**Background**

Oversize rock bridges the feed opening of a primary crusher and stops the plant until someone clears it. Quarry operators need a pedestal rock breaker boom: a fixed, remotely steered hydraulic arm that stands beside the pit and carries a breaking hammer. We expect to sell 40 a year. The maker is a steel fabricator with a machine shop. It cannot pay for casting patterns or forging dies at this volume, and it has one boring machine for large weldments.

**Goals**

- Reach at least 8 m from the slewing axis, at least 6.3 m with the hammer upright, and at least 5.5 m below the kerb.
- Slew all the way round, with no end stop.
- Tilt the hammer through at least 150 degrees.
- Carry a hammer of 1,000 kg at full reach.
- Withstand 45 kN upward on the tool's tip, with the hammer upright 4.5 m out.
- Strike with at least 1.8 kJ a blow.
- With the hammer upright 4.5 m out, slew at 18 deg/s, lift at 8, fold at 12 and tilt at 20.
- Hold the load if a hose bursts, and stop all motion when the 24 V supply is cut.

**Constraints**

- It stands on a concrete kerb with 16 cast-in reinforcing bars of 32 mm, upright on a 580 mm circle. Nothing can be reached from below. The site can weld.
- An existing power pack gives 110 L/min at 20 MPa, and 24 V DC.
- The hammer's hose ports are G 3/4, so that customers can use their own hoses.
- Whole machine under 5 t, for the site's crane.
- Outdoors in dust and spray; electrical parts to IP65.
- Factory cost under 80,000 euros, without the power pack.

## Design

**What the pit asks of the arm**

Two loads size the structure: 45 kN up on the tip at 4.5 m, and the weight at full reach. I estimate the boom at 900 kg and the arm at 450 kg. With a 1,000 kg hammer the weight moment about the boom's foot is then 76 + 25 + 19 kNm, plus about 15 for cylinders, links and pipes: 135 kNm.

**1. A bent boom, to get down into the pit**

The links are 4,600 mm (boom), 2,530 mm (arm) and 2,140 mm (wrist to tip). The boom's knee carries the lift pin 23.6 degrees above the chord, so the chord swings from -45 to +62 degrees. A straight boom on the same cylinders would stop at -21 degrees. The tip would then reach 1,410 - 1,680 - 2,530 - 2,127 = -4.9 m, short of 5.5 m.

**2. Two lift cylinders beside the boom**

One cylinder of equal force needs a 156 mm bore and a lug under the belly, which gives up height at the knee. Two of 110/70 mm with 1,075 mm stroke stand one on each side and push on a cross pin.
- At 200 bar they push 380 kN. At full reach the lever is 660 mm, so they give 251 kNm against 135.
- Extended to 2,615 mm, and taken as bare 70 mm rod throughout, each buckles at 357 kN. At the 210 bar relief it pushes 200 kN.

**3. The lift relief protects the base**

The longest lever is 668 mm, so the reliefs allow 399 kN x 0.668 m = 267 kNm. At 250 bar it would be 317 kNm. Everything below the boom is sized for 267:
- Cast-in bars: 4 x 267 / (16 x 0.58) = 115 kN each, or 143 MPa.
- Foot bolts: 30 of M24 on an 804 mm circle, 44 kN each.
- Slew ring: rated for 420 kNm static.

The anchor ring is plug-welded to the bars from above, because reinforcing bars have no thread for a nut. A 25 mm shell runs in one piece from that ring to the pedestal's face, so the pressed side bears directly.

**4. A ring gear, because slewing has no end**

Slewing cylinders on a crank stop short of half a turn. I take a bought ball ring with internal teeth, a 13-tooth pinion, a 40:1 reducer and a 63 cm3 motor: 215:1 in all.
- 18 deg/s needs 646 rpm and 41 L/min.
- At 112 bar, less 12% for friction, it gives 21 kNm. That brings about 84,000 kg m2 at full reach up to speed in 1.3 s.
- The brake's 180 Nm hold 39 kNm.
- A rotary union with slip ring passes oil and 24 V on the axis.

**5. Arm cylinder on the boom's back**

It is 125/80 mm with 1,150 mm stroke, and folds the arm between 34 and 148 degrees. Unfolding is the weak direction: at the outer end it pulls 145 kN on a 363 mm lever, 53 kNm. A 1,000 kg hammer held level needs 1,000 x 9.81 x 3.43 = 34, plus about 7 for arm and linkage: 41 kNm. At 250 bar the barrel's bore sees about 222 MPa, in S355.

**6. A four-bar linkage for the hammer**

A 100/70 mm cylinder pulls 80 kN. Acting directly on a 370 mm crank, it would have 96 mm of lever at the ends of a 150 degree swing: 7.7 kNm. The hammer needs 1,000 x 9.81 x 0.9 = 8.8. With side links of 500 mm and an H-link of 435 mm, the same pull gives about 14 kNm at the uncurled end, and the swing is 172 degrees.

**7. Welded boxes, not castings**

A cast knee or bracket would save welding, but 40 a year cannot carry the patterns within the cost aim. Boom and arm are boxes of S355.
- The boom is 300 mm wide and about 645 mm deep at the knee, with 12 mm flanges. Its webs are 10 mm, 12 at the knee, and end in 30 mm fork plates.
- The push gives 45 x 3.56 = 160 kNm at the knee, about 43 MPa nominal.
- Welded ends govern, not plain plate. The cylinder lugs therefore run out in low noses over inner ribs, and a throat plate rolled to R110 ties the forks together.

**8. A hammer that floats in its box**

Bolting the hammer straight to the bracket would pass its recoil into the pins. The cell instead sits between rubber dampers and acetal guides in a welded box. The stepped piston (95, 106 and 92 mm) has 440 mm2 more area above than below. At 17 MPa that is 7.5 kN; nitrogen adds about 15 kN. Over 100 mm this gives some 2.2 kJ before losses.

**9. Valves on the ports, hoses in arches**

A counterbalance valve is screwed onto every cylinder port, ahead of any pipe or hose, so a burst drops nothing. The five-section valve bank sits behind the turret. Hoses arch from it to steel pipes along the boom. Four more pass a gate in the turret's front to the lift cylinders and slide there as the boom moves. Large hoses are DN19 and small ones DN12, with compact hose at the tightest bends.

**How the families are made**

- Plate: laser- or flame-cut, rolled or bent where needed, then welded. Pin bores are finished in line after welding, so distortion does not reach them.
- Bosses: turned from bar or hollow bar.
- Pins: 42CrMo4, turned, induction-hardened and ground.
- Bushes, hammer piston and spool: 16MnCr5, carburised and ground.
- Cylinders: drawn tube, honed; C45 rods, ground and chromed; ductile iron pistons and glands.
- Bought: slew ring, reducer, motor, union, valves, radio receiver, hoses, hose sleeves, seals and fasteners.

**From kerb to tool**

1. Plug-weld the stub's anchor ring to the bars while it is open; lower in the riser and weld it.
2. Bolt on pedestal, rotary union and slew ring, then the turret, slew drive and valves.
3. Pin on the boom with its arm cylinder, then lift cylinders, arm, tilt cylinder and links. Boom and arm are welded on their backs, so inner ribs reach the top flange before the bottom closes.
4. Build the hammer cell, lower it into its box on two eye bolts, bolt on the bracket and fit the tool.
5. Pin on the hammer; connect, flush, bleed and grease.

For service, two retainers free the tool, a hatch opens over the ring's teeth, and lines bring grease to the distant pins.

**Check against the brief**

- Full reach: met, 6.88 + 2.14 - 0.04 = 8.98 m against 8.
- Hammer upright: met, 6.88 + 0.25 - 0.04 = 7.09 m against 6.3.
- Depth: met, 3.25 + 2.53 + 2.13 - 1.41 = 6.5 m below the kerb against 5.5.
- Endless slewing: met, as neither ring gear nor rotary union has a stop.
- Tilt: met, 172 degrees against 150.
- 1,000 kg at full reach: met. Lifting takes 135 of 251 kNm, the arm 41 of 53, the tilt 8.8 of 14.
- 45 kN on the tip: to be tested, at the welds and at the lift cylinders. The push gives 45 x 4.51 = 203 kNm about the boom's foot, less about 75 of weight. The cylinders' pull at 210 bar would hold 238 kN x 0.554 m = 132 kNm, with hardly any reserve before their valves open. A hammer 100 kg lighter would use it up, so the rod-side valves are set at 250 bar: 283 kN x 0.554 m = 157 kNm, and 189 at the longest lever, within the base's 267.
- Blow of 1.8 kJ: to be tested; estimated at about 2 kJ.
- Speeds: met in the stated position, one motion at a time: lifting takes 88 of its valve section's 90 L/min, folding 91 of 95, tilting 63 of 65, slewing 41 of 45. Lifting falls to 6.8 deg/s where the lever is longest.
- Hose burst: met by the port valves. At full reach the load puts 108 bar on the lift valves, set at 210, and about 155 and 125 on those of arm and tilt, set at 250.
- Stop: the spools centre and the slew stops over its reliefs; stopping time to be tested.
- Bars: 16 holes of 36 mm on the 580 mm circle fit them, but the fatigue life of their plug welds has to be worked out before release.
- Supply: met; the hammer takes the most, 110 L/min at 17 MPa of the 20.
- G 3/4 ports: met, both in the hammer's cylinder.
- Mass: met, 4.4 t estimated against 5.
- IP65: receiver and splitter are IP67; the whole is to be tested.
- Dust and spray: seals guard the pins and wipers the rods; how long they last is to be tested.
- Cost: not costed, so the 80,000 euros aren't shown; parts and hours must be priced first. Cut plate, bar stock and bought drives serve it.

Weak spots, and what is still open:
- With the arm folded under 38 degrees, a fully curled tool can reach the boom's belly. The operator must watch for it, as there are no encoders. A pierced belly could bring the boom down, so a stop must end the fold at 40 degrees; no target needs the fold this gives up. With the tip 2.6 m from the arm's pivot, the 2 degrees between are 90 mm of room for weld tolerances and worn pins. Where this stop sits, and what load it takes, has still to be worked out. Until then a boom safe from its own tool is missed: the model that follows doesn't have the stop, and mustn't be released without it.
- On the side that lifts, the pedestal hangs on its flange and bolts alone. I estimate 190 MPa at the gussets' tops. Every lift loads them again and a crack could tip the machine, so the welds' fatigue life must be worked out, and the flange thickened if it is short. Until then a base that surely lasts is missed: the model that follows doesn't have this proof, and mustn't be released without it.
- The base suits a fixed foundation, not a vehicle.
- The sliding lift hoses will wear and need inspection. One that wears through sprays oil under pressure, so all four run in woven polyamide sleeves, 1 mm thick; whether they still slide freely in the gate has to be tested.

design.py (build123d, millimetres) builds the pieces and their assembly, and ends with product, the parts list, where each made piece names the folder of its shop programs. Its other words: bodies: what moves as one, the first standing still; joins: how the copies of a body hold; joints: a tree, each at 0 in the pose drawn; after: joints that move first; holds_by: the pair that keeps a setting, or hand, or load; stops: copies that meet at the end of a range; loops: pins that close a linkage; couples: gears, screws, belts and cables; cables: drawn only; order: each copy with the way it comes from, and how far; show: about six seconds of the product at work; stands: false if it is held, hung or bolted down; mounted: what a wall, door or bench holds; digs: goes into the ground; yearly: how many are made in a year; spec: the ratings, loads, sizes and flows of such a product; drives: what moves each axis; tools: tool points with their payload; unit: two parts of one bought reducer or screw; tolerances: datums, sizes and fits that matter, by piece. Part 1 of 6:

FILE: design.py
"""Pedestal rock breaker boom: slewing turret, gooseneck boom, dipper arm, four-bar linkage and boxed hammer."""
from collections import defaultdict, namedtuple
from functools import cache
from math import acos, asin, atan2, cos, degrees, dist, pi, radians, sin, sqrt, tan

from build123d import *


# ============================================================================================ sizes
# Outlines are chains of circles (x, y, r), taken clockwise: r > 0 bulges, r < 0 is hollow, r = 0 is a corner.

# ---- pose
BOOM_ANGLE, ARM_ANGLE = 40, -73  # chords against the level; the hammer stands upright

# ---- foundation stub and riser; heights count from the concrete kerb that they stand on
STUB_D, STUB_WALL, STUB_H = 730, 15, 155
STUB_RIBS, STUB_RIB = 16, 20
ANCHOR_T, ANCHOR_BORE, ANCHORS, ANCHOR_R = 40, 510, 16, 290
ANCHOR_HOLE, ANCHOR_WELD = 36, 60  # reinforcing bars of 32, cast in with the concrete, are plug-welded into these countersinks and have no nuts
RISER_WALL, RISER_PLAY, RISER_VENT_D, RISER_VENT_Z = 25, 2, 6, 60  # the shell runs down inside the stub to the anchor ring; the gap between them is vented
RISER_D, RISER_H = STUB_D - 2 * (STUB_WALL + RISER_PLAY), 195
RISER_FOOT_D, RISER_FOOT_T, RISER_TOP_T = 850, 20, 25
GUSSETS, GUSSET_T, GUSSET_TOP, GUSSET_FOOT = 10, 20, 27, 74
FLANGE_D, FLANGE_BORE = 870, 620
FOOT_BOLTS, FOOT_BOLT_R = 30, 402

# ---- pedestal
PEDESTAL_FOOT_T = 30
DRUM_D, DRUM_WALL, DRUM_H = 720, 20, 200
DRUM_WINDOW_ANGLE, DRUM_WINDOW_Z, DRUM_WINDOW_H = 14, 65, 70
INLET_ANGLES, GLAND_ANGLE, GLAND_Z = (192, 208, 144), 176, 110  # pressure, return and leak oil
FEED_D, FEED_BORE, FEED_END, FEED_FLATS, FEED_FLAT_L = 40, 16, 395, 36, 20  # feed pipes, screwed into the union from outside the drum
FEED_STUD_L, FEED_RELIEF, FEED_RING, FEED_SEAT, GROMMET_D = 16, (24, 4), (23.6, 2.9), (29.4, 3.1), 48  # M27 x 2 stud, O-ring and seat to ISO 6149
CABLE_GLAND_M, CABLE_GLAND_L = (16, 1.5), 25  # its long thread lines the whole hole and stands clear of the inner edge
FACING = 2  # taken off the two ring seats after welding
SEAT_D, SEAT_T = 846, 35 - FACING
SEAT_SPOT_D, SEAT_SPOT = 42, 1  # spot faces for the washers
RING_PILOT_D, RING_PILOT_H = 744, 3
SEAT_LAND_D, SEAT_DRAIN_R = RING_PILOT_D - 0.2, 326  # the land that centres the inner ring, and the holes that clamp it and drain it
BRIDGE_L, BRIDGE_W, BRIDGE_T = 660, 120, 15  # carries the rotary union

# ---- slew ring and drive
RING_D, RING_H, RING_STEP = 990, 80, 10
RACE_R, RACE_GAP, BALL_D = 426, 4, 35
REGISTER_D = 2 * RACE_R + RACE_GAP - 0.6  # centres the turret in the outer ring
INNER_BOLTS, INNER_BOLT_R, OUTER_BOLTS, OUTER_BOLT_R = 30, 390, 32, 466
INNER_THREAD = 24  # the inner ring is tapped at its top only, so that its bolts clamp 96 of steel
RING_NIPPLE_ANGLES = (-95, -28, 85, 152)
FILLER_ANGLE, FILLER_D = -33.75, 38  # the plug through which the balls go in
MODULE, RING_TEETH, PINION_TEETH, TOOTH_SHIFT, BACKLASH, PINION_W = 10, 70, 13, 0.4, 0.8, 70
REDUCER_RATIO = 40
DRIVE_X = -MODULE * (RING_TEETH - PINION_TEETH) / 2
DRIVE_SPIGOT, DRIVE_FLANGE_D, DRIVE_FLANGE_T, DRIVE_BOLTS, DRIVE_BOLT_R = 180, 290, 25, 10, 127
REDUCER_D, REDUCER_H, MOTOR_D, MOTOR_H, MOTOR_FLANGE_T, MOTOR_BOLT_R, SPLINE = 205, 270, 144, 210, 20, 88, 27
MOTOR_COVER_T, MOTOR_SQUARE_H, MOTOR_BLOCK_D = 40, 100, 115  # port cover, square top of the case, and cylinder block
MOTOR_PISTONS, MOTOR_PISTON_D, MOTOR_PISTON_R, MOTOR_BORE_L = 9, 19, 38, 70  # 63 cm3 on a swash plate of 18 degrees
UNION_D, UNION_H, UNION_BOLT_Y, UNION_FOOT_T, UNION_HOLE = 120, 260, 80, 20, 214
UNION_ROTOR_D, UNION_FLATS, UNION_PORT_Z, SLIP_RING_Z, SLIP_RING_H = 110, 90, 150, 190, 120
UNION_INLET_Z, UNION_OUTLET_ANGLES, UNION_SPOT_D, UNION_SPOT = (70, 130, 70), (-145, 145, 0), 42, 4
DRIVER_R, DRIVER_T, DRIVER_BOLT_R, DRIVER_PLAY = 138, 15, 122, 2  # two half lids that turn the union's rotor and let it float
HATCH_ANGLE, HATCH_HOLE, HATCH_SIZE, HATCH_BOLT_X = 145, 70, (130, 100, 8), 52  # over the ring's teeth, to see and grease them

# ---- heights
RISER_Z = STUB_H + RISER_FOOT_T
PEDESTAL_Z = RISER_Z + RISER_H + RISER_TOP_T
RISER_SHELL_L = PEDESTAL_Z - ANCHOR_T
DRUM_Z = PEDESTAL_Z + PEDESTAL_FOOT_T
RING_Z = DRUM_Z + DRUM_H + SEAT_T
PLATE_Z, PLATE_T = RING_Z + RING_STEP + RING_H, 40 - FACING
DECK = PLATE_Z + PLATE_T

# ---- pivots: pin, bush outside, bush length
Pivot = namedtuple("Pivot", "pin seat bush")
MAIN_PIVOT, EYE_PIVOT, LINK_PIVOT = Pivot(80, 95, 80), Pivot(70, 85, 68), Pivot(65, 80, 68)
PIN_PLAY, BUSH_PRESS, DUST_SEAL_W, SIDE_PLAY, WELD_GAP = 0.2, 0.1, 6, 1, 0.4
SHIM_D, SHIM_T, SHIM_ROOM = 135, 1.5, 2
EYE_W, LUG_T = 80, 25
LUG_Y = EYE_W / 2 + SIDE_PLAY
FLAG_T, FLAG_REACH, FLAG_RIM, FLAG_TAIL = 12, 125, 20, 26
COLLAR_D, COLLAR_T, PIN_HEAD_D, CROSS_HOLE, PIN_PROUD = 100, 30, 90, 13, 5

# ---- turret, in x and z
FOOT, LIFT_BASE = (-40, 1410), (430, 935)
LIFT_Y = 235
CHEEK_T, DOUBLER_T = 30, 30
CHEEK_Y = LIFT_Y + LUG_Y
CHEEK_BACK, CHEEK_TOE, LIFT_NOSE_R = -375, 370, 65
CHEEK_CROWN, CHEEK_THROAT = (-20, 1455, 70), (345, 1048, -45)
CHEEK_OUTLINE = ((CHEEK_BACK, DECK, 0), (CHEEK_BACK, 1215, 0), (-410, 1240, 0), (-385, 1360, 25), (-240, 1485, 40), CHEEK_CROWN, CHEEK_THROAT,
                 (*LIFT_BASE, LIFT_NOSE_R), (CHEEK_TOE + 20, 848, -20), (CHEEK_TOE, DECK, 0))
CHEEK_WINDOW_W, CHEEK_WINDOW_H, CHEEK_WINDOW_R = 200, 245, 40
CHEEK_SLOT_AT, CHEEK_SLOT, LIFTING_HOLE_AT, LIFTING_HOLE = (-290, 1335), (100, 60), (-232, 1472), 36
TYPE_PLATE_AT, TYPE_PLATE = (-315, 1232), (110, 50, 1)
DOUBLER_OUTLINE = ((-140, 1300, 25), (-140, 1488, 25), (-20, 1455, 58), (66, 1300, 25))
RIB_X, RIB_T, RIB_H, RIB_FOOT, RIB_TOP, RIB_SNIPE = -185, 20, 585, 135, 25, 35
FRONT_X, FRONT_T, FRONT_H, FRONT_R, APRON_TOP = 170, 20, 345, 40, (-60, 1262)  # bent back as an apron under the boom's foot
FRONT_GATE_W, FRONT_GATE_H, FRONT_GATE_R = 290, 140, 40  # the lift hoses slide in it; open to the deck
LIFT_PAD_D, LIFT_PAD_T = 110, 10
KEEPER_L, KEEPER_H, KEEPER_T, KEEPER_BOLT_X, KEEPER_FLAT, KEEPER_PLAY = 170, 60, 12, 55, 30, 0.4
KEEPER_AT = (FOOT[0], FOOT[1] - KEEPER_FLAT - KEEPER_PLAY - KEEPER_H / 2)
SHELF_X, SHELF_L, SHELF_TOP, SHELF_LEG, SHELF_T, SHELF_R = -345, 485, 1345, 105, 8, 20
SHELF_BOLTS = ((-392, 1258), (-362, 1294))
SHELF_SLOT, SHELF_SLOTS, SHELF_SLOT_Z = (130, 30), (-540, -720), 1278
VALVE_X, VALVE_W, VALVE_H, VALVE_PITCH, VALVE_SECTIONS, VALVE_PORT_X = -660, 140, 115, 52, 5, 36
VALVE_FOOT_T, VALVE_BOLTS = 15, (100, 400)
SOLENOID_PLUG_X, SOLENOID_PLUG_H = 120, 52
SPLITTER_X, SPLITTER_SIZE, SPLITTER_SCREW_Y, SPLITTER_PITCH = -440, (60, 300, 35), 140, 50
RECEIVER_AT, RECEIVER_SIZE, RECEIVER_SCREWS, RECEIVER_FOOT_T = (-10, 1165), (180, 170, 80), (150, 194), 6

# ---- boom, along its chord from the foot pin
BOOM_L, BOOM_W, BOOM_FLANGE_T, BOOM_WEB_T, KNEE_WEB_T, BOOM_WEB_Y = 4600, 300, 12, 10, 12, 130
BOOM_FOOT, BOOM_BACK, BOOM_NOSE, BOOM_BELLY = (0, 0, 110), (1900, 165, 1000), (BOOM_L, 0, 115), (2040, -1080, -1600)
WEB_SEAMS = ((1200, 610, 26), (2925, 580, -18), (4045, 170, -18))  # a point of each splice and its slant
WRAP_TAIL, TOP_SPLICE, TOP_END, BOTTOM_SPLICE, BOTTOM_END = 70, 3080, 4270, 2780, 4140
REAR_DIAPHRAGM_X, DIAPHRAGM_T, VENT_D = 1140, 10, 60
LUG_NOSE, LUG_NOSE_H, LUG_THROAT = 145, 5, (95, 50, -25)  # the arm and tilt lugs run out in a low nose; these count from the flange under the pin
LUG_DIAPHRAGM, LUG_RIB_H, LUG_RIB_IN = 45, 120, 5  # inside, a diaphragm stands under each pair of lugs and a cross rib under its nose and tail
THROAT_R, THROAT_LEAD = 110, 10  # the throat plate curves away between the forks, this far past each flange's end
THROAT_LAP, THROAT_VENT_D = 30, 12  # it laps inside both flanges, and vents the box in welding
BACKING, BACKING_T, BACKING_L, BACKING_FROM = 25, 3, 850, 3100  # weld backing angles
FORK_T, FORK_Y, FORK_PAD_D, FORK_PAD_T = 30, 120, 150, 20
FOOT_BOSS_D = 146
KNEE, KNEE_DISC_D, KNEE_DISC_T, KNEE_CONE_D, KNEE_TIP_D, KNEE_TIP_L = (1950, 850), 260, 10, 180, 120, 30
KNEE_TUBE_D = 120  # bored in line with the bosses
LOCK_SCREW_D, LOCK_SCREW_L, DOG_D, DOG_L, KEYWAY_L, KEYWAY_R, KEYWAY_FLOOR = 20, 30, 15, 10, 30, 6, 28  # they keep the knee pin from turning
WEB_PAD_D, WEB_PAD_T, WEB_PAD_THREAD, KNEE_WEB_PADS = 30, 12, 10, ((2205, 930), (2185, 800), (2170, 625))  # tapped for a lamp and its lead
ARM_RAM_BASE, BOOM_LUG_R, BOOM_LUG_ANGLE, LUG_TOE = (2660, 1035), 72, -13.3, 15
LIFTING_EYE_ANGLE, LIFTING_EYE_R, LIFTING_EYE_HOLE, LIFTING_EYE_H, LIFTING_EYE_T = -7, 45, 45, 65, 20

# ---- arm, along its chord from the boom's nose
ARM_L, ARM_W, ARM_FLANGE_T, ARM_WEB_T, ARM_WEB_Y = 2530, 224, 10, 10, 92
ARM_ROOT, ARM_HEEL, ARM_CREST, ARM_NOSE = (0, 0, 90), (-320, 290, 140), (-80, 400, 155), (ARM_L, 0, 90)
CREST_SPLICE, HEEL_SPLICE, NOSE_SPLICE = -260, -120, 2470
NOSE_DOUBLER_FROM, NOSE_DOUBLER_T, NOSE_DOUBLER_INSET = 2050, 8, 8
ROOT_BOSS_D, LINK_BOSS_D, NOSE_W = 136, 120, 242
HEEL_PIN, HEEL_LUG_R, HEEL_LUG_FROM, HEEL_LUG_TO = (-645, 225), 72, -230, -350
HEEL_RIB_T, HEEL_RIB_TIP, HEEL_RIB_FOOT = 15, (40, 30), -65  # inside, from the heel lugs to the root boss
TILT_BASE, TILT_LUG_R, TILT_LUG_FROM = (420, 560), 70, 20
LINK_PIN = (2195, 25)
ARM_EYE_X, ARM_EYE_Y, ARM_EYE_R, ARM_EYE_H, ARM_EYE_HOLE, ARM_EYE_T = 1270, -50, 22, 24, 20, 12

# ---- four-bar linkage and bracket; the bracket's sizes count from the tool's axis at the hammer flange
SIDE_LINK_L, SIDE_LINK_T, SIDE_LINK_W, SIDE_LINK_R, SIDE_LINK_HEAD_R = 500, 25, 78, 68, 74
H_LINK_L, H_BAR_W, H_BAR_T, H_BAR_Y, H_WEB_T, H_WEB_FROM, H_WEB_TO, H_SLOT = 435, 68, 25, 55, 15, 95, 355, (170, 50)
LINK_Y, H_EYE_Y = NOSE_W / 2 + SIDE_PLAY, (NOSE_W - EYE_W) / 2
NOSE_PIN, TILT_PIN = (-246, 197), (124, 182)
BRACKET_PLATE_T, BRACKET_CHEEK_T, BRACKET_LOBE_R, BRACKET_BOSS_D, BRACKET_BOSS_T = 25, 25, 82, 140, 30
BRACKET_HEEL, BRACKET_TOE, BRACKET_SADDLE = -272, 178, (-60, 600, -355)
BRACKET_RIB_X, BRACKET_RIB_T, BRACKET_RIB_W = (-215, 112), 20, 28

# ---- hammer box; z counts from the top of its flange
HAMMER_FLANGE_X, HAMMER_FLANGE_W, HAMMER_FLANGE_T = (-300, 208), 450, 25
HAMMER_BOLT_X, HAMMER_BOLT_Y = (-270, -120, 30, 180), (-198, -66, 66, 198)
BOX_HALF, BOX_T, BOX_R, BOX_FLOOR, BOX_SOLE_T = 155, 12, 36, -1335, 30
BOX_BACK, BOX_STEP_Z, BOX_WAIST_Z, BOX_REAR = -272, -745, -850, -235
BOX_SLOT_AT, BOX_SLOT, BOX_PLUG_AT, BOX_PLUG_D, BOX_PLUG_HOLE = (-170, -480), (140, 40), (-145, -230), 76, 56
HOSE_WINDOW, HOSE_WINDOW_Z = (170, 230), -410
BOX_RIB_T, BOX_RIB_W, LONG_RIB, SHORT_RIB, FRONT_RIB_Y = 15, 42, (-215, 615), (-35, 205), 98
WEAR_T, WEAR_H, WEAR_NOTCH_W, WEAR_NOTCH_H = 10, 135, 80, 50
CLAW_W, CLAW_H, CLAW_T, CLAW_Y = 48, 115, 25, (-120, 0, 120)
SOLE_X, SOLE_W, SOLE_HOLE = (-210, 175), 345, 125
ACCESS_HOLE, RETAINER_ACCESS = 30, 40

# ---- hammer cell
CELL, CYLINDER_TOP, CYLINDER_FOOT = 210, -300, -810
PAD_T, PAD_PLAY, PAD_ROOM, PAD_SQUEEZE = 25, 0.5, 2, 2  # play on the cell's spigots; room in the box to grow with heat; the dampers' preload
CELL_TOP, CELL_FOOT = PAD_SQUEEZE - 3 * PAD_T, BOX_FLOOR + PAD_T
TOP_SPIGOT, FOOT_SPIGOT, GAS_D, GAS_DEPTH, GAS_VALVE_Z, GAS_WAY = 130, 190, 118, 205, -230, 6  # nitrogen at 15 bar, cold and at rest
EYE_BOLT_D, EYE_BOLT_Y, EYE_BOLT_THREAD = 16, 85, 30  # for two eye bolts to DIN 580, by which the cell is lifted in and out of its box
SEAT_X, SEAT_W, G34_SPOT_D, G34_SPOT = -120, 170, 42, 1  # the cylinder's raised and ground rear face, and the spot faces of its ports
TIE_AT, TIE_D, TIE_HOLE, TIE_NUT_AF, TIE_NUT_H, TIE_WASHER_T, TIE_THREAD = 76, 30, 31, 46, 25, 4, 50
NOTCH_TOP, NOTCH_H, NOTCH_Y, NOTCH_R = -875, 45, 66, 10
NOTCH_X = CELL / 2 - TIE_AT + TIE_NUT_AF / 2 + 0.5  # the pocket's floor keeps the nut from turning
DOWEL_AT, DOWEL_D, DOWEL_SLIP, DOWEL_L, DOWEL_DEPTH = ((82, 0), (0, 82)), 16, 16.1, 40, 22
PISTON_NOSE_D, PISTON_LAND_D, PISTON_TAIL_D, PISTON_PLAY, PISTON_TOP, PISTON_STROKE = 95, 106, 92, 0.1, -255, 100
PISTON_LANDS, LABYRINTH_W, LABYRINTH_DEPTH = ((-685, -595), (-537, -500)), 3, 2
CHAMBER_D, DASHPOT_D, DASHPOT_FLOOR, SLEEVE_D, SLEEVE_FOOT, SLEEVE_SPIGOT = 121, 106.2, -722, 130, -375, 15
CHAMBERS = {"lower": (-697, -665), "pilot": (-590, -578), "middle": (-562, -541), "upper": (-407, SLEEVE_FOOT)}
NOSE_DRAIN_Z, SLEEVE_DRAIN_Z, DRAIN_W, DRAIN_DEPTH, SLEEVE_DRAIN_HOLE = -748, -350, 12, 2, 6  # grooves that lead leak oil to the return, ahead of the seals
NOSE_BUFFER_Z, NOSE_SEAL_Z, NOSE_WIPER_Z, SLEEVE_BUFFER_Z, SLEEVE_SEALS, HAMMER_SEAL_W, HAMMER_SEAL_DEPTH = -766, -784, -802, -339, (-329, -314), 10, 7
SLEEVE_RINGS, SLEEVE_PLAY, DRAIN_RAMP = (-364, -336, -292), 0.06, (1, 3)  # the ramps let an O-ring pass the drain groove
GALLERY_X, GALLERY_Y, GALLERY_D, MAIN_GALLERY_X, MAIN_GALLERY_D, MAIN_PLUG = -96, 46, 20.5, -89, 31, (33, 2)  # the main gallery carries the blow's oil
WAY_Y, VALVE_WAY_D, PILOT_Y, PILOT_D, HAMMER_PORT_Z, SPOOL_Z = 40, 30, -25.5, 10.2, -440, -681
VALVE_BLOCK, VALVE_BLOCK_Y, VALVE_BLOCK_Z, VALVE_SCREW_Y, VALVE_SCREW_Z, VALVE_SCREW_THREAD = (200, 200, 82), -15, -660, 70, (-735, -620), 21
SPOOL_D, SPOOL_PILOT_D, SPOOL_STEM_D, SPOOL_PLAY, SPOOL_H, SPOOL_L = 40, 45, 20, 0.04, 41, 158
SPOOL_LANDS, PILOT_BORE_DEPTH, PILOT_FEED, RING_GROOVE_D, RING_GROOVE_W = ((10, 28), (78, 110)), 76, 20.5, 58, 28
SPOOL_PLUG, PLUG_L, SPOOL_PLUG_THREAD = (48, 1.5), 12, 14.5
SPOOL_TRAVEL = VALVE_BLOCK[1] - SPOOL_L - 2 * PLUG_L
PORT_RING, PILOT_RING, RING_SEAT_DEPTH = (32, 2.5), (14, 2.5), 2  # O-rings: bore and cord
STRIKE_D, BREATHER_Z, BREATHER_D = 102, -930, 12
TOOL_D, TOOL_PLAY, TOOL_TOP, TOOL_L, TOOL_HEAD_D, TOOL_HEAD_L, TOOL_POINT_L, TOOL_TIP_D = 95, 1, -940, 940, 78, 75, 180, 16
TOOL_BUSH_D, UPPER_BUSH_D, TOOL_BUSH_L, BUSH_PASS, BUSH_PIN_OUT, BUSH_SLOT_DEPTH = 135, 125, 110, 3, 2, 6.2
THRUST_RING_L, TOOL_SHOULDER_ANGLE, TOOL_FLATS, TOOL_FLAT_R, TOOL_TRAVEL = 30, 30, 64, 19, 50  # the flats' run-outs cradle the retainers
RETAINER_Z, RETAINER_Y, RETAINER_D, RETAINER_HOLE, RETAINER_L, STOP_PIN_X, STOP_PIN_L = -1150, 50.5, 36, 36.5, 153, 85, 200

# ---- cylinders: bore, rod, tube, head, eye radius, gland screws, closed length, stroke, base pin to the gland's nose, pivot in the rod eye
Ram = namedtuple("Ram", "name size bore rod tube head eye screws closed stroke length pivot")
LIFT_RAM = Ram("Lift", "Main", 110, 70, 125, 156, 64, 8, 1540, 1075, 1400, EYE_PIVOT)
ARM_RAM = Ram("Arm", "Arm", 125, 80, 140, 172, 72, 10, 1590, 1150, 1475, EYE_PIVOT)
TILT_RAM = Ram("Tilt", "Tilt", 100, 70, 115, 146, 62, 8, 1420, 850, 1275, LINK_PIVOT)
CAP_FLATS, CAP_PORT_Z, CAP_L, CAP_SPIGOT, CAP_RECESS_L, ROOT_FACE = 80, 98, 135, 10, 46, 1
HEAD_L, HEAD_LIP, HEAD_LAND, HEAD_PORT_Z, GLAND_THREAD = 115, 52, 20, -34, 24
GLAND_FLANGE, GLAND_NOSE, ROD_PLAY = 24, 30, 0.4
ROD_UNDER = 0.1  # the rod is ground so much under size, and its chrome brings it to f7
PILOT_PLAY, BARREL_SEAT = 0.05, 1  # of the cap in the honed bore and of the head on its seat, which is ground so much under the tube and true to the bore
GLAND_PLAY, GLAND_PILOT_Z, GLAND_RELIEF = 0.1, -66, 0.6  # the gland centres in the honed bore, and is relieved beyond
HEAD_PLAY = 0.15  # the head is bored so much over the barrel: it seals the gland, and leaves the centring to the barrel
GLAND_RING_Z, BACKUP_T, GLAND_GROOVE_W, GLAND_BUFFER_Z, GLAND_SEAL_Z = -13.5, 1.7, 16, 9, 22
GUIDE_Z, GUIDE_L, GUIDE_WALL = -26, 30, 2.5  # the rod's guide bush
CUSHION_D, CUSHION_WALL, CUSHION_L, CUSHION_PLAY = 66, 6, 22, 0.3  # the piston's boss and sleeve throttle the oil at the ends of the stroke
THROTTLE_W, THROTTLE_DEPTH, THROTTLE_END = 6, 1.2, 0.5  # a slot in each passes cold oil, and keeps the cushions under 250 bar
RAM_PISTON_L, RAM_PISTON_PLAY, ROD_SOCKET = 70, 0.6, 20
PISTON_BOLT_D, PISTON_BOLT_L, PISTON_BOLT_SEAT, PISTON_BOLT_ROOM, ROD_THREAD = 36, 90, 15, 56, 62
PISTON_SEALS, WEAR_RINGS, WEAR_RING_W, WEAR_RING_T = (19, 39), (4, 56), 10, 1.5
SOCKET_RING_Z, ROD_LEAD, HEAD_RELIEF, BARREL_LEAD = 60, (1.5, 4), 2, 2  # the O-ring in the piston seals on the rod
RAM_SEAL_W, RAM_SEAL_DEPTH, BUFFER_W, BUFFER_DEPTH, WIPER_W, WIPER_DEPTH, CORD, CORD_GROOVE = 12, 7, 6, 5, 8, 6, 5, (6.6, 4)
ROD_EYE_L, EYE_WELD_DEPTH, EYE_WELD_L, EYE_SPIGOT_D, EYE_SPIGOT_L = 105, 14, 18, 20, 12  # weld groove and spigot
SPOT_D, SPOT_DEPTH, PORT_SEAT_D, PORT_SEAT_DEPTH, PORT_SEAT_ANGLE = 34, 3, 23.8, 2.4, 15  # M22 x 1.5 port with its O-ring seat, ISO 6149-1
BAND_T, BAND_RIM, BAND_BAR, BAND_THREAD = 20, 10, 35, 10

# ---- pipes, clamps and fittings
PIPE_D, PIPE_WALL, PIPE_BEND, SMALL_PIPE_D, SMALL_PIPE_WALL = 25, 3, 100, 20, 2.5
PORT_M22, PORT_M27, PORT_G34 = (22, 1.5), (27, 2), (26.44, 1.814)  # ISO 6149; G 3/4, ISO 228
UNION_NUT_AF = {SMALL_PIPE_D: 36, PIPE_D: 46}  # 20S and 25S, ISO 8434-1
NIPPLE_M10, NIPPLE_G14 = (10, 1), (13.16, 1.337)  # grease nipples M10 x 1 and G 1/4, DIN 71412
PORT_DEPTH, PORT_BORE, NIPPLE_DEPTH = 17, 12, 10
CLAMP_L, CLAMP_W, CLAMP_H, CLAMP_GAP, CLAMP_PITCH, SINGLE_CLAMP_L, SINGLE_CLAMP_W = 30, 106, 20, 1, 56, 50, 56
SMALL_CLAMP_W, SMALL_CLAMP_H, SMALL_CLAMP_BOLTS = 50, 18, 33  # DIN 3015-1, group 3
POST_H, END_POST_H, POST_Y, POST_THREAD = 32, 100, 170, 18
POST_REAR, POST_KNEE_ANGLE, POSTS_FRONT, END_POST = 790, 9, (2300, 2980, 3650), 4425
PIPE_FROM, PIPE_KINK, PIPE_RISE, PIPE_TO, MIDDLE_PIPE_PAST, PIPE_STAGGER = 680, 4060, 4300, 4465, 45, 80  # staggered ends leave room for a spanner
ARM_PIPE_FROM, ARM_CLAMP, ARM_PIPE_BEND, ARM_PIPE_DROP, ARM_PIPE_TURN, ARM_PIPE_LEG = 1030, 1185, 1480, 40, -22, 160
ARM_PAD_T, ARM_PAD_BOLTS, STOP_VALVE_L, STOP_VALVE_SOCKET = 20, 38, 60, 15
HOSE_END_L, HOSE_ELBOW_RISE, HOSE_ELBOW_REACH = 75, 55, 105
HOLDER_X, HOLDER_W, HOLDER_Z, CARTRIDGE_X, OUTLET_X, OUTLET_H = (-20, 70), 50, (6, 52), 42, 90, 32  # counterbalance valve on each cylinder port
BANJO_H, BANJO_L, PILOT_HOSE_ANGLE = 14, 40, 28  # its pilot hoses run on each side of the pipe
# Port adapters and swivel-nut hose ends with the 24 degree cone of ISO 8434-1. body: the adapter's collar and hexagon, from the port's face.
Coupling = namedtuple("Coupling", "stud end port stud_l across collar body cone cone_l nut tube ferrule reach")
CONE_6L = Coupling("Small bore stud", "Small bore hose", NIPPLE_M10, 8, 14, 2, 8, (12, 1.5), 10, 14, 6, 12, 32)
CONE_16S = Coupling("Hose stud", "Swivel hose", PORT_M22, 14, 27, 4, 14, (24, 1.5), 14, 30, 16, 28, 55)
CONE_25S = Coupling("Large hose stud", "Large swivel hose", PORT_G34, 14, 41, 4, 16, (36, 2), 18, 46, 25, 35, 68)
NUT_GAP, TEE_BRANCH, TEE_RUN, ELBOW_SPLAY = 3, 32, 62, 35
LIFT_PIPE_END, LIFT_PIPE_ANGLE, LOOP_TOP, LOOP_R, LOOP_SPAN, LOOP_KINK = 400, 22, 470, 50, 120, 40  # the kink leads the loop clear of the lowered boom
ARM_PIPE_ENDS, ARM_PIPE_ANGLE, TILT_PIPE_ENDS, TILT_ELBOW_SPLAY = (250, 330), 55, (430, 540), 25
GREASE_BLOCK, BOOM_GREASE_ANGLE, BOOM_GREASE_Y, ARM_GREASE_X = 30, 17, 80, (-10, 1140)
BAND_BACK, HEAD_BAND_BACK = 40, 160
HOSE_D, SMALL_HOSE_D, DRAIN_D, GREASE_LINE_D, CABLE_D, CONTROL_D, LEAD_D = 30, 23, 16, 8, 9, 12, 6  # DN19 hose: EN 857 2SC, R200; DN12: EN 853 2SN, R180
HOSE_SLEEVE_T = 1  # woven polyamide sleeves on the four lift hoses, which slide in the turret's gate

PITCH = {6: 1, 8: 1.25, 10: 1.5, 12: 1.75, 16: 2, 20: 2.5, 24: 3, 30: 3.5, 36: 4}
CLEAR = {6: 6.6, 8: 9, 10: 11, 12: 13.5, 16: 17.5, 20: 22, 24: 26}
HEX_HEAD = {6: (10, 4), 8: (13, 5.3), 10: (16, 6.4), 12: (18, 7.5), 16: (24, 10), 20: (30, 12.5), 24: (36, 15)}  # ISO 4017
NUT_H = {12: 10.8, 20: 20, 24: 21.5}  # ISO 4032; M20 to ISO 7042
WASHER = {20: (40, 21, 8), 24: (50, 25, 10)}  # outside, bore and thickness, DIN 7349
UP, DOWN = (Align.CENTER, Align.CENTER, Align.MIN), (Align.CENTER, Align.CENTER, Align.MAX)
CUT = Mode.SUBTRACT


# ============================================================================================ outlines and holes
def tangent(a, b):
    """Where the line from circle a to circle b leaves the one and meets the other."""
    heading = atan2(b[1] - a[1], b[0] - a[0]) - asin((a[2] - b[2]) / dist(a[:2], b[:2]))
    return [Vector(x - r * sin(heading), y + r * cos(heading)) for x, y, r in (a, b)]


def chain(circles, closed=False):
    """The lines and arcs of a belt laid round the circles."""
    lines = [tangent(a, b) for a, b in zip(circles, [*circles[1:], *circles[:closed]])]
    edges = []
    for k, (start, end) in enumerate(lines):
        if circles[k][2] and (k or closed):
            before = lines[k - 1]
            edges.append(Edge.make_tangent_arc(before[1], before[1] - before[0], start))
        edges.append(Edge.make_line(start, end))
    return edges


def belt(*circles):
    return Face(Wire(chain(circles, True)))


def inset(circles, by):
    return [(x, y, r - by) for x, y, r in circles]


def strip(circles, thickness):
    """The section of a bent plate that lies to the right of an open chain."""
    outer, inner = chain(circles), chain(inset(circles, thickness))
    return Face(Wire([*outer, Edge.make_line(outer[-1] @ 1, inner[-1] @ 1), *inner, Edge.make_line(inner[0] @ 0, outer[0] @ 0)]))


def bends(points, radius):
    """The open chain through the points, with every corner bent to the radius."""
    points, circles = [Vector(p) for p in points], []
    for a, b, c in zip(points, points[1:], points[2:]):
        back, on = (a - b).normalized(), (c - b).normalized()
        centre = b + (back + on).normalized() * (radius / sin(acos(back.dot(on)) / 2))
        circles.append((centre.X, centre.Y, radius if back.cross(on).Z > 0 else -radius))
    return [(points[0].X, points[0].Y, 0), *circles, (points[-1].X, points[-1].Y, 0)]


def on_line(a, b, x):
    """The place at x on the line from circle a to circle b; its own x runs along the line and its y points outward."""
    start, end = tangent(a, b)
    way = end - start
    return Pos(start + way * ((x - start.X) / way.X)) * Rot(0, 0, degrees(atan2(way.Y, way.X)))


def on_arc(circle, slope):
    return Pos(*circle[:2]) * Rot(0, 0, slope) * Pos(0, circle[2])


def corner(place, along=0, out=0):
    at = (place * Pos(along, out)).position
    return at.X, at.Y, 0


def meeting(a, b):
    """Where the x axes of two places cross."""
    way_a, way_b = a.x_axis.direction, b.x_axis.direction
    return a.position + way_a * ((b.position - a.position).cross(way_b).Z / way_a.cross(way_b).Z)


def polar(radius, count, start=0.0):
    return [Rot(0, 0, start + 360 * k / count) * Pos(radius, 0) for k in range(count)]


def drilled(d, depth):
    """A blind hole down from each current location, with the drill's point."""
    point = depth + d / 2 / tan(radians(59))
    add(Solid.revolve(Face(Wire.make_polygon([(0, 0, 0), (d / 2, 0, 0), (d / 2, 0, -depth), (0, 0, -point)])), 360, Axis.Z), mode=CUT)


def tapped(d, depth, pitch=None):
    pitch = pitch or PITCH[d]
    Cylinder(d / 2, depth, align=DOWN, mode=CUT)
    drilled(round(d - pitch, 1), depth + 3 * pitch)


def reamed(d, depth, lead=1):
    """A blind seat with a lead-in; the drill runs on a little under it."""
    Cylinder(d / 2, depth, align=DOWN, mode=CUT)
    Cone(d / 2 - lead, d / 2 + lead, 2 * lead, align=DOWN, mode=CUT)
    drilled(d - 0.2, depth + 0.5)


def port_seat(d, depth):
    """The cone for a stud's O-ring."""
    Cone(d / 2 - depth * tan(radians(PORT_SEAT_ANGLE)), d / 2, depth, align=DOWN, mode=CUT)


def port():
    """A spot-faced port, down from each current location."""
    Cylinder(SPOT_D / 2, 2 * SPOT_DEPTH, align=UP, mode=CUT)
    port_seat(PORT_SEAT_D, PORT_SEAT_DEPTH)
    tapped(PORT_M22[0], PORT_DEPTH, PORT_M22[1])


def hexagon(across, z, height, mode=Mode.ADD):
    corners = [(at.position.X, at.position.Y, z) for at in polar(across / sqrt(3), 6)]
    extrude(Face(Wire.make_polygon(corners)), height, dir=(0, 0, 1), mode=mode)


def half_section(*points):
    """The half section of a turned piece, from (diameter, z) points."""
    return Face(Wire.make_polygon([(d / 2, 0, z) for d, z in points]))


def groove(inner, outer, z, width):
    revolve(half_section((inner, z), (outer, z), (outer, z + width), (inner, z + width)), Axis.Z, mode=CUT)


def seal_groove(d, z, width, depth):
    """For a seal that runs on a rod of diameter d."""
    groove(d - 2, d + 2 * depth, z, width)


# ============================================================================================ stock shapes
def ring_plate(outside, bore, thickness, holes=(), hole=0):
    with BuildPart() as part:
        with BuildSketch():
            Circle(outside / 2)
            Circle(bore / 2, mode=CUT)
            if holes:
                with Locations(*holes):
                    Circle(hole / 2, mode=CUT)
        extrude(amount=thickness)
    return part.part


def tube(outside, wall, length):
    return ring_plate(outside, outside - 2 * wall, length)


def plate(outline, thickness, *holes):
    """A flat plate; each of holes is (place, diameter)."""
    with BuildPart() as part:
        with BuildSketch():
            add(outline)
            for at, d in holes:
                with Locations(at):
                    Circle(d / 2, mode=CUT)
        extrude(amount=thickness)
    return part.part


def gusset(foot, top, height, thickness, snipe=0):
    toe = min(15, height / 8)
    heel = [(snipe, 0, 0), (0, snipe, 0)] if snipe else [(0, 0, 0)]
    return plate(belt(*heel, (0, height, 0), (top, height, 0), (foot, toe, 0), (foot, 0, 0)), thickness)


def bent_plate(circles, thickness, width):
    with BuildPart() as part:
        with BuildSketch():
            add(strip(circles, thickness))
        extrude(amount=width / 2, both=True)
    return part.part


def bent_pipe(circles, d, wall):
    path = Wire(chain(circles))
    with BuildPart() as part:
        with BuildSketch(Plane(path @ 0, z_dir=path % 0)):
            Circle(d / 2)
            Circle(d / 2 - wall, mode=CUT)
        sweep(path=path)
    return part.part


def boss_bore(pivot):
    return pivot.pin + 6 - pivot.pin % 2


def bushed_boss(outside, length, pivot):
    """A thick tube with a seat for a bush and a dust seal in each end."""
    with BuildPart() as part:
        Cylinder(outside / 2, length)
        Hole(boss_bore(pivot) / 2)
        with Locations(Pos(0, 0, length / 2), Rot(180, 0, 0) * Pos(0, 0, length / 2)):
            CounterSinkHole(pivot.seat / 2, pivot.seat / 2 + 1, pivot.bush + DUST_SEAL_W, 90)
    return part.part


# ============================================================================================ foundation and pedestal
ANCHOR_HOLES = [Pos(0, 0, ANCHOR_T) * at for at in polar(ANCHOR_R, ANCHORS)]
RISER_VENT = Rot(0, 0, 180) * Pos(RISER_D / 2, 0, RISER_VENT_Z) * Rot(0, 90, 0)
FOOT_HOLES = polar(FOOT_BOLT_R, FOOT_BOLTS, 180 / FOOT_BOLTS)
INNER_HOLES, OUTER_HOLES = polar(INNER_BOLT_R, INNER_BOLTS), polar(OUTER_BOLT_R, OUTER_BOLTS, 180 / OUTER_BOLTS)
DRIVE_HOLES = polar(DRIVE_BOLT_R, DRIVE_BOLTS, 180 / DRIVE_BOLTS)
SEAT_DRAINS = polar(SEAT_DRAIN_R, 8, 22.5)
UNION_HOLES = [Pos(0, y) for y in (-UNION_BOLT_Y, UNION_BOLT_Y)]
DRIVER_HOLES = polar(DRIVER_BOLT_R, 4, 45)
INLETS = [Rot(0, 0, angle) * Pos(DRUM_D / 2, 0, BRIDGE_T + z) * Rot(0, 90, 0) for angle, z in zip(INLET_ANGLES, UNION_INLET_Z)]
GLAND_PLACE = Rot(0, 0, GLAND_ANGLE) * Pos(DRUM_D / 2, 0, GLAND_Z) * Rot(0, 90, 0)
FEED_L = FEED_END - (UNION_D / 2 - UNION_SPOT)
FEED_FLAT_Z = FEED_L - 5 - FEED_FLAT_L / 2


def make_foundation_stub():
    return tube(STUB_D, STUB_WALL, STUB_H)


def make_anchor_ring():
    with BuildPart() as part:
        add(ring_plate(STUB_D - 2 * STUB_WALL - WELD_GAP, ANCHOR_BORE, ANCHOR_T))
        with Locations(*ANCHOR_HOLES):
            CounterSinkHole(ANCHOR_HOLE / 2, ANCHOR_WELD / 2, counter_sink_angle=90)
    return part.part


def make_stub_rib():
    with BuildPart() as part:
        Box(STUB_RIB, STUB_RIB, STUB_H, align=UP)
    return part.part


def make_riser_foot():
    return ring_plate(RISER_FOOT_D, RISER_D + WELD_GAP, RISER_FOOT_T)


def make_riser_shell():
    with BuildPart() as part:
        add(tube(RISER_D, RISER_WALL, RISER_SHELL_L))
        with Locations(RISER_VENT):
            Hole(RISER_VENT_D / 2, 2 * RISER_WALL)
    return part.part


def make_riser_gusset():
    return gusset(GUSSET_FOOT, GUSSET_TOP, RISER_H, GUSSET_T)


def make_riser_flange():
    return ring_plate(FLANGE_D, RISER_D + WELD_GAP, RISER_TOP_T, FOOT_HOLES, CLEAR[24])


def make_pedestal_foot():
    return ring_plate(FLANGE_D, FLANGE_BORE, PEDESTAL_FOOT_T, FOOT_HOLES, CLEAR[24])


def make_pedestal_drum():
    with BuildPart() as part:
        add(tube(DRUM_D, DRUM_WALL, DRUM_H))
        low, high = DRUM_WINDOW_Z, DRUM_WINDOW_Z + DRUM_WINDOW_H
        window = half_section((FLANGE_BORE, low), (FLANGE_D, low), (FLANGE_D, high), (FLANGE_BORE, high))
        for side in (-90, 90):
            revolve(window.rotate(Axis.Z, side - DRUM_WINDOW_ANGLE / 2), Axis.Z, DRUM_WINDOW_ANGLE, mode=CUT)
        with Locations(*INLETS):
            Hole(GROMMET_D / 2, 2 * DRUM_WALL)
        with Locations(GLAND_PLACE):
            Hole(CABLE_GLAND_M[0] / 2, 2 * DRUM_WALL)
    return part.part


def make_pedestal_seat():
    with BuildPart() as part:
        add(ring_plate(SEAT_D, FLANGE_BORE, SEAT_T, INNER_HOLES, CLEAR[20]))
        add(ring_plate(SEAT_LAND_D, FLANGE_BORE, SEAT_T + FACING))
        with Locations(*SEAT_DRAINS):
            Hole(CLEAR[10] / 2)
        with Locations(*INNER_HOLES):
            Cylinder(SEAT_SPOT_D / 2, SEAT_SPOT, align=UP, mode=CUT)
    return part.part


def make_union_bridge():
    return plate(Face.make_rect(BRIDGE_W, BRIDGE_L), BRIDGE_T, *[(at, 12) for at in UNION_HOLES])


def feed_pipe_blank():
    (d, _), (neck, relief) = PORT_M27, FEED_RELIEF
    with BuildPart() as part:
        revolve(half_section((FEED_BORE, -FEED_STUD_L), (neck, -FEED_STUD_L), (d, 1.5 - FEED_STUD_L), (d, -relief), (neck, -relief), (neck, 0), (FEED_D - 2, 0),
                             (FEED_D, 2), (FEED_D, FEED_L), (FEED_BORE, FEED_L)), Axis.Z)
    return part.part


def make_feed_pipe():
    with BuildPart() as part:
        add(feed_pipe_blank())
        with Locations((0, 0, FEED_L)):
            tapped(PORT_G34[0], PORT_DEPTH, PORT_G34[1])
        with Locations(*[(way * (FEED_FLATS + FEED_D) / 2, 0, FEED_FLAT_Z) for way in (-1, 1)]):
            Box(FEED_D, FEED_D, FEED_FLAT_L, mode=CUT)
    return part.part


# ============================================================================================ slew ring, drive and union (bought)
def gear_outline(teeth, root, tip, play):
    """Involute teeth of 20 degrees, one of them on +x."""
    angle, pitch = radians(20), MODULE * teeth / 2
    base = pitch * cos(angle)
    involute = lambda a: tan(a) - a
    half = (MODULE * (pi / 2 + 2 * TOOTH_SHIFT * tan(angle)) - play) / (2 * pitch) + involute(angle)
    start = max(root, base)
    radii = [start + (tip - start) * k / 4 for k in range(5)]
    flank = [(r, half - involute(acos(base / r))) for r in radii]
    at = lambda r, a: Vector(r * cos(a), r * sin(a))
    edges = []
    for k in range(teeth):
        middle, step = 2 * pi * k / teeth, 2 * pi / teeth
        rise, fall = [at(r, middle - a) for r, a in flank], [at(r, middle + a) for r, a in flank[::-1]]
        gap = [fall[-1], *([at(root, middle + half), at(root, middle + step - half)] if root < base else []), at(start, middle + step - flank[0][1])]
        edges += [Edge.make_spline(rise), Edge.make_line(rise[-1], fall[0]), Edge.make_spline(fall), *map(Edge.make_line, gap, gap[1:])]
    return Face(Wire(edges))


RING_NIPPLES = [Rot(0, 0, angle) * Pos(RING_D / 2, 0, (RING_H - RING_STEP) / 2) * Rot(0, 90, 0) for angle in RING_NIPPLE_ANGLES]


def make_slew_ring_inner():
    pitch = MODULE * RING_TEETH / 2
    with BuildPart() as part:
        Cylinder(RACE_R - RACE_GAP / 2, RING_H, align=UP)
        with Locations((0, 0, (RING_H + RING_STEP) / 2)):
            Torus(RACE_R, BALL_D / 2)
        teeth = gear_outline(RING_TEETH, pitch - MODULE * (0.8 - TOOTH_SHIFT), pitch + MODULE * (1.25 + TOOTH_SHIFT), -BACKLASH / 2)
        extrude(teeth, RING_H, dir=(0, 0, 1), mode=CUT)
        revolve(half_section((0, 0), (RING_PILOT_D + 1, 0), (RING_PILOT_D, 0.5), (RING_PILOT_D, RING_PILOT_H), (0, RING_PILOT_H)), Axis.Z, mode=CUT)
        with Locations(*INNER_HOLES):
            Hole(20 / 2)
            Cylinder(CLEAR[20] / 2, RING_H - INNER_THREAD, align=UP, mode=CUT)
    return part.part


def make_slew_ring_outer():
    with BuildPart() as part:
        add(ring_plate(RING_D, 2 * RACE_R + RACE_GAP, RING_H, OUTER_HOLES, CLEAR[20]))
        with Locations((0, 0, (RING_H - RING_STEP) / 2)):
            Torus(RACE_R, BALL_D / 2 + 0.3, mode=CUT)
        with Locations(*RING_NIPPLES):
            Cylinder(NIPPLE_M10[0] / 2, 24, mode=CUT)
        with Locations(Rot(0, 0, FILLER_ANGLE) * Pos(RING_D / 2 - 3, 0, (RING_H - RING_STEP) / 2) * Rot(0, 90, 0)):
            add(tube(FILLER_D + 2, 1, 4), mode=CUT)
    return part.part


MOTOR_HOLES = polar(MOTOR_BOLT_R, 4)
CARRIER_TOP = 200  # two planetary stages below it, the brake's discs above
BRAKE_PORT = Rot(0, 0, 165) * Pos(REDUCER_D / 2, 0, CARRIER_TOP + 25) * Rot(0, 90, 0)
on_motor = lambda side, drop, along=0: Rot(0, 0, side) * Pos(MOTOR_D / 2, along, REDUCER_H + MOTOR_H - drop) * Rot(0, 90, 0)
CASE_PORT_DROP = (MOTOR_COVER_T + MOTOR_SQUARE_H) / 2
MOTOR_PORTS = [on_motor(-90, MOTOR_COVER_T / 2), on_motor(90, MOTOR_COVER_T / 2), on_motor(180, CASE_PORT_DROP, 20)]  # A, B, and the drain high in the case

RELEASE_PORT = on_motor(180, CASE_PORT_DROP, -25)  # the motor's shuttle valve releases the brake


def make_slew_reducer():
    with BuildPart() as part:
        revolve(half_section((80.4, -PLATE_T), (DRIVE_SPIGOT - 4, -PLATE_T), (DRIVE_SPIGOT - 0.1, 2 - PLATE_T), (DRIVE_SPIGOT - 0.1, 0),
                             (DRIVE_FLANGE_D, 0), (DRIVE_FLANGE_D, DRIVE_FLANGE_T), (DRIVE_SPIGOT, DRIVE_FLANGE_T), (DRIVE_SPIGOT, 80),
                             (REDUCER_D, 95), (REDUCER_D, REDUCER_H), (100, REDUCER_H), (100, REDUCER_H - 10), (50.4, REDUCER_H - 10), (50.4, CARRIER_TOP + 40.4),
                             (130.4, CARRIER_TOP + 40.4), (130.4, CARRIER_TOP + 9.6), (50.4, CARRIER_TOP + 9.6), (50.4, CARRIER_TOP + 0.4), (160.4, CARRIER_TOP + 0.4),
                             (160.4, 109.6), (80.4, 109.6)), Axis.Z)
        with Locations(*DRIVE_HOLES):
            Hole(CLEAR[16] / 2)
        with Locations(*[Pos(0, 0, REDUCER_H) * at for at in MOTOR_HOLES]):
            Cylinder(12 / 2, 25, align=DOWN, mode=CUT)
        with Locations(BRAKE_PORT):
            Hole(NIPPLE_M10[0] / 2, 12)
    return part.part


def make_slew_sun_shaft():
    with BuildPart() as part:
        revolve(half_section((0, 120.4), (40, 120.4), (40, CARRIER_TOP + 0.4), (50, CARRIER_TOP + 0.4), (50, CARRIER_TOP + 10), (130, CARRIER_TOP + 10),
                             (130, CARRIER_TOP + 40), (50, CARRIER_TOP + 40), (50, REDUCER_H - 12), (0, REDUCER_H - 12)), Axis.Z)
        hexagon(SPLINE + 0.1, REDUCER_H - 52, 40, CUT)
    return part.part


def make_slew_pinion():
    pitch, low = MODULE * PINION_TEETH / 2, RING_Z + (RING_H - PINION_W) / 2 - DECK
    with BuildPart() as part:
        with BuildSketch(Plane.XY.offset(low)):
            add(gear_outline(PINION_TEETH, pitch - MODULE * (1.25 - TOOTH_SHIFT), pitch + MODULE * (0.9 + TOOTH_SHIFT), BACKLASH / 2))
        extrude(amount=PINION_W)
        revolve(half_section((0, low), (80, low), (80, 110), (160, 110), (160, CARRIER_TOP), (40.4, CARRIER_TOP), (40.4, 120), (0, 120)), Axis.Z)  # shaft and planet carrier
    return part.part


def make_slew_motor():
    top, flange = REDUCER_H + MOTOR_H, REDUCER_H + MOTOR_FLANGE_T
    with BuildPart() as part:
        revolve(half_section((35.4, REDUCER_H - 9), (99.9, REDUCER_H - 9), (99.9, REDUCER_H), (REDUCER_D - 5, REDUCER_H), (REDUCER_D - 5, flange), (MOTOR_D, flange),
                             (MOTOR_D, top - MOTOR_SQUARE_H), (35.4, top - MOTOR_SQUARE_H)), Axis.Z)
        with Locations((0, 0, top)):
            Box(MOTOR_D, MOTOR_D, MOTOR_SQUARE_H, align=DOWN)  # the case's top, and the port cover with its relief valves
        groove(0, MOTOR_BLOCK_D + 0.4, flange + 9.6, top - MOTOR_COVER_T - flange - 9.6)
        with Locations(*[Pos(0, 0, flange) * at for at in MOTOR_HOLES]):
            Hole(CLEAR[12] / 2, MOTOR_FLANGE_T)
        with Locations(*MOTOR_PORTS):
            Cylinder(PORT_M22[0] / 2, 18, align=DOWN, mode=CUT)
        with Locations(RELEASE_PORT):
            Hole(NIPPLE_M10[0] / 2, 12)
    return part.part


def make_slew_motor_rotor():
    low, top = REDUCER_H + MOTOR_FLANGE_T + 10, REDUCER_H + MOTOR_H - MOTOR_COVER_T - 0.4
    with BuildPart() as part:
        revolve(half_section((0, REDUCER_H - 11), (35, REDUCER_H - 11), (35, low), (MOTOR_BLOCK_D, low), (MOTOR_BLOCK_D, top), (0, top)), Axis.Z)
        hexagon(SPLINE, REDUCER_H - 51, 40)
        with Locations(*[Pos(0, 0, top) * at for at in polar(MOTOR_PISTON_R, MOTOR_PISTONS)]):
            Cylinder(MOTOR_PISTON_D / 2, MOTOR_BORE_L, align=DOWN, mode=CUT)
    return part.part


UNION_INLETS = [Rot(0, 0, angle) * Pos(UNION_D / 2 - UNION_SPOT, 0, z) * Rot(0, 90, 0) for angle, z in zip(INLET_ANGLES, UNION_INLET_Z)]
UNION_OUTLETS = [Rot(0, 0, angle) * Pos(UNION_ROTOR_D / 2 - UNION_SPOT, 0, UNION_H + UNION_PORT_Z) * Rot(0, 90, 0) for angle in UNION_OUTLET_ANGLES]
UNION_CONES = (CONE_25S, CONE_25S, CONE_16S)


def make_rotary_union_stator():
    with BuildPart() as part:
        with BuildSketch():
            SlotCenterToCenter(2 * UNION_BOLT_Y, 50, rotation=90)
            with Locations(*UNION_HOLES):
                Circle(CLEAR[12] / 2, mode=CUT)
        extrude(amount=UNION_FOOT_T)
        revolve(half_section((0, 0), (UNION_D, 0), (UNION_D, UNION_H), (60.4, UNION_H), (60.4, 45.8), (80.4, 45.8), (80.4, 30), (0, 30)), Axis.Z)
        with Locations(*UNION_INLETS):
            Cylinder(UNION_SPOT_D / 2, 10, align=UP, mode=CUT)
            port_seat(*FEED_SEAT)
            Cylinder(PORT_M27[0] / 2, 18, align=DOWN, mode=CUT)
    return part.part


def make_rotary_union_rotor():
    deck, head = DECK - DRUM_Z - BRIDGE_T, UNION_H + SLIP_RING_Z
    with BuildPart() as part:
        revolve(half_section((0, 31), (60, 31), (60, UNION_H + 0.4), (UNION_ROTOR_D, UNION_H + 0.4), (UNION_ROTOR_D, head), (UNION_D + 10, head),
                             (UNION_D + 10, head + SLIP_RING_H - 10), (UNION_D - 10, head + SLIP_RING_H), (0, head + SLIP_RING_H)), Axis.Z)
        with Locations(*[(0, way * (UNION_FLATS / 2 + 10), deck - 5) for way in (-1, 1)]):
            Box(UNION_ROTOR_D, 20, DRIVER_T + 10, align=UP, mode=CUT)
        with Locations((0, 0, 30.4)):
            Cylinder(40, 15, align=UP)  # its thrust collar
        for at, kind in zip(UNION_OUTLETS, UNION_CONES):
            with Locations(at):
                Cylinder(UNION_SPOT_D / 2, 10, align=UP, mode=CUT)
                Cylinder(kind.port[0] / 2, 18, align=DOWN, mode=CUT)
    return part.part


def make_union_driver():
    with BuildPart() as part:
        with BuildSketch():
            Circle(DRIVER_R)
            with Locations((0, WELD_GAP)):
                Rectangle(3 * DRIVER_R, 2 * DRIVER_R, align=(Align.CENTER, Align.MAX), mode=CUT)
            RectangleRounded(UNION_ROTOR_D + 2 * DRIVER_PLAY, UNION_FLATS + 2 * DRIVER_PLAY, 8, mode=CUT)
            with Locations(*DRIVER_HOLES[:2]):
                Circle(CLEAR[12] / 2, mode=CUT)
        extrude(amount=DRIVER_T)
    return part.part


# ============================================================================================ turret
KEEPER_HOLES = [Pos(x, 0) for x in (-KEEPER_BOLT_X, KEEPER_BOLT_X)]
LIFT_FLAG = Pos(*LIFT_BASE) * Rot(0, 0, 180)
HATCH = Pos(polar(MODULE * RING_TEETH / 2, 1, HATCH_ANGLE)[0].position)
HATCH_HOLES = [Pos(x, 0) for x in (-HATCH_BOLT_X, HATCH_BOLT_X)]
FRONT_SECTION = bends([APRON_TOP, (FRONT_X + FRONT_T, DECK + FRONT_H), (FRONT_X + FRONT_T, DECK)], FRONT_R + FRONT_T)


def make_turret_plate():
    with BuildPart() as part:
        add(ring_plate(RING_D, UNION_HOLE, PLATE_T, OUTER_HOLES, 20))  # tapped for the outer ring
        with BuildSketch():
            Circle(REGISTER_D / 2)
            Circle(UNION_HOLE / 2, mode=CUT)
        extrude(amount=-FACING)
        with Locations((DRIVE_X, 0)):
            Hole(DRIVE_SPIGOT / 2)
            with Locations(*DRIVE_HOLES):
                Hole(16 / 2)
        with Locations(HATCH):
            Hole(HATCH_HOLE / 2)
        with Locations(*DRIVER_HOLES, *[HATCH * at for at in HATCH_HOLES]):
            Hole(12 / 2)
    return part.part


def make_gear_hatch():
    long, wide, thick = HATCH_SIZE
    with BuildPart() as part:
        with BuildSketch():
            RectangleRounded(long, wide, 20)
            Circle(NIPPLE_M10[0] / 2, mode=CUT)
            with Locations(*HATCH_HOLES):
                Circle(CLEAR[12] / 2, mode=CUT)
        extrude(amount=thick)
    return part.part
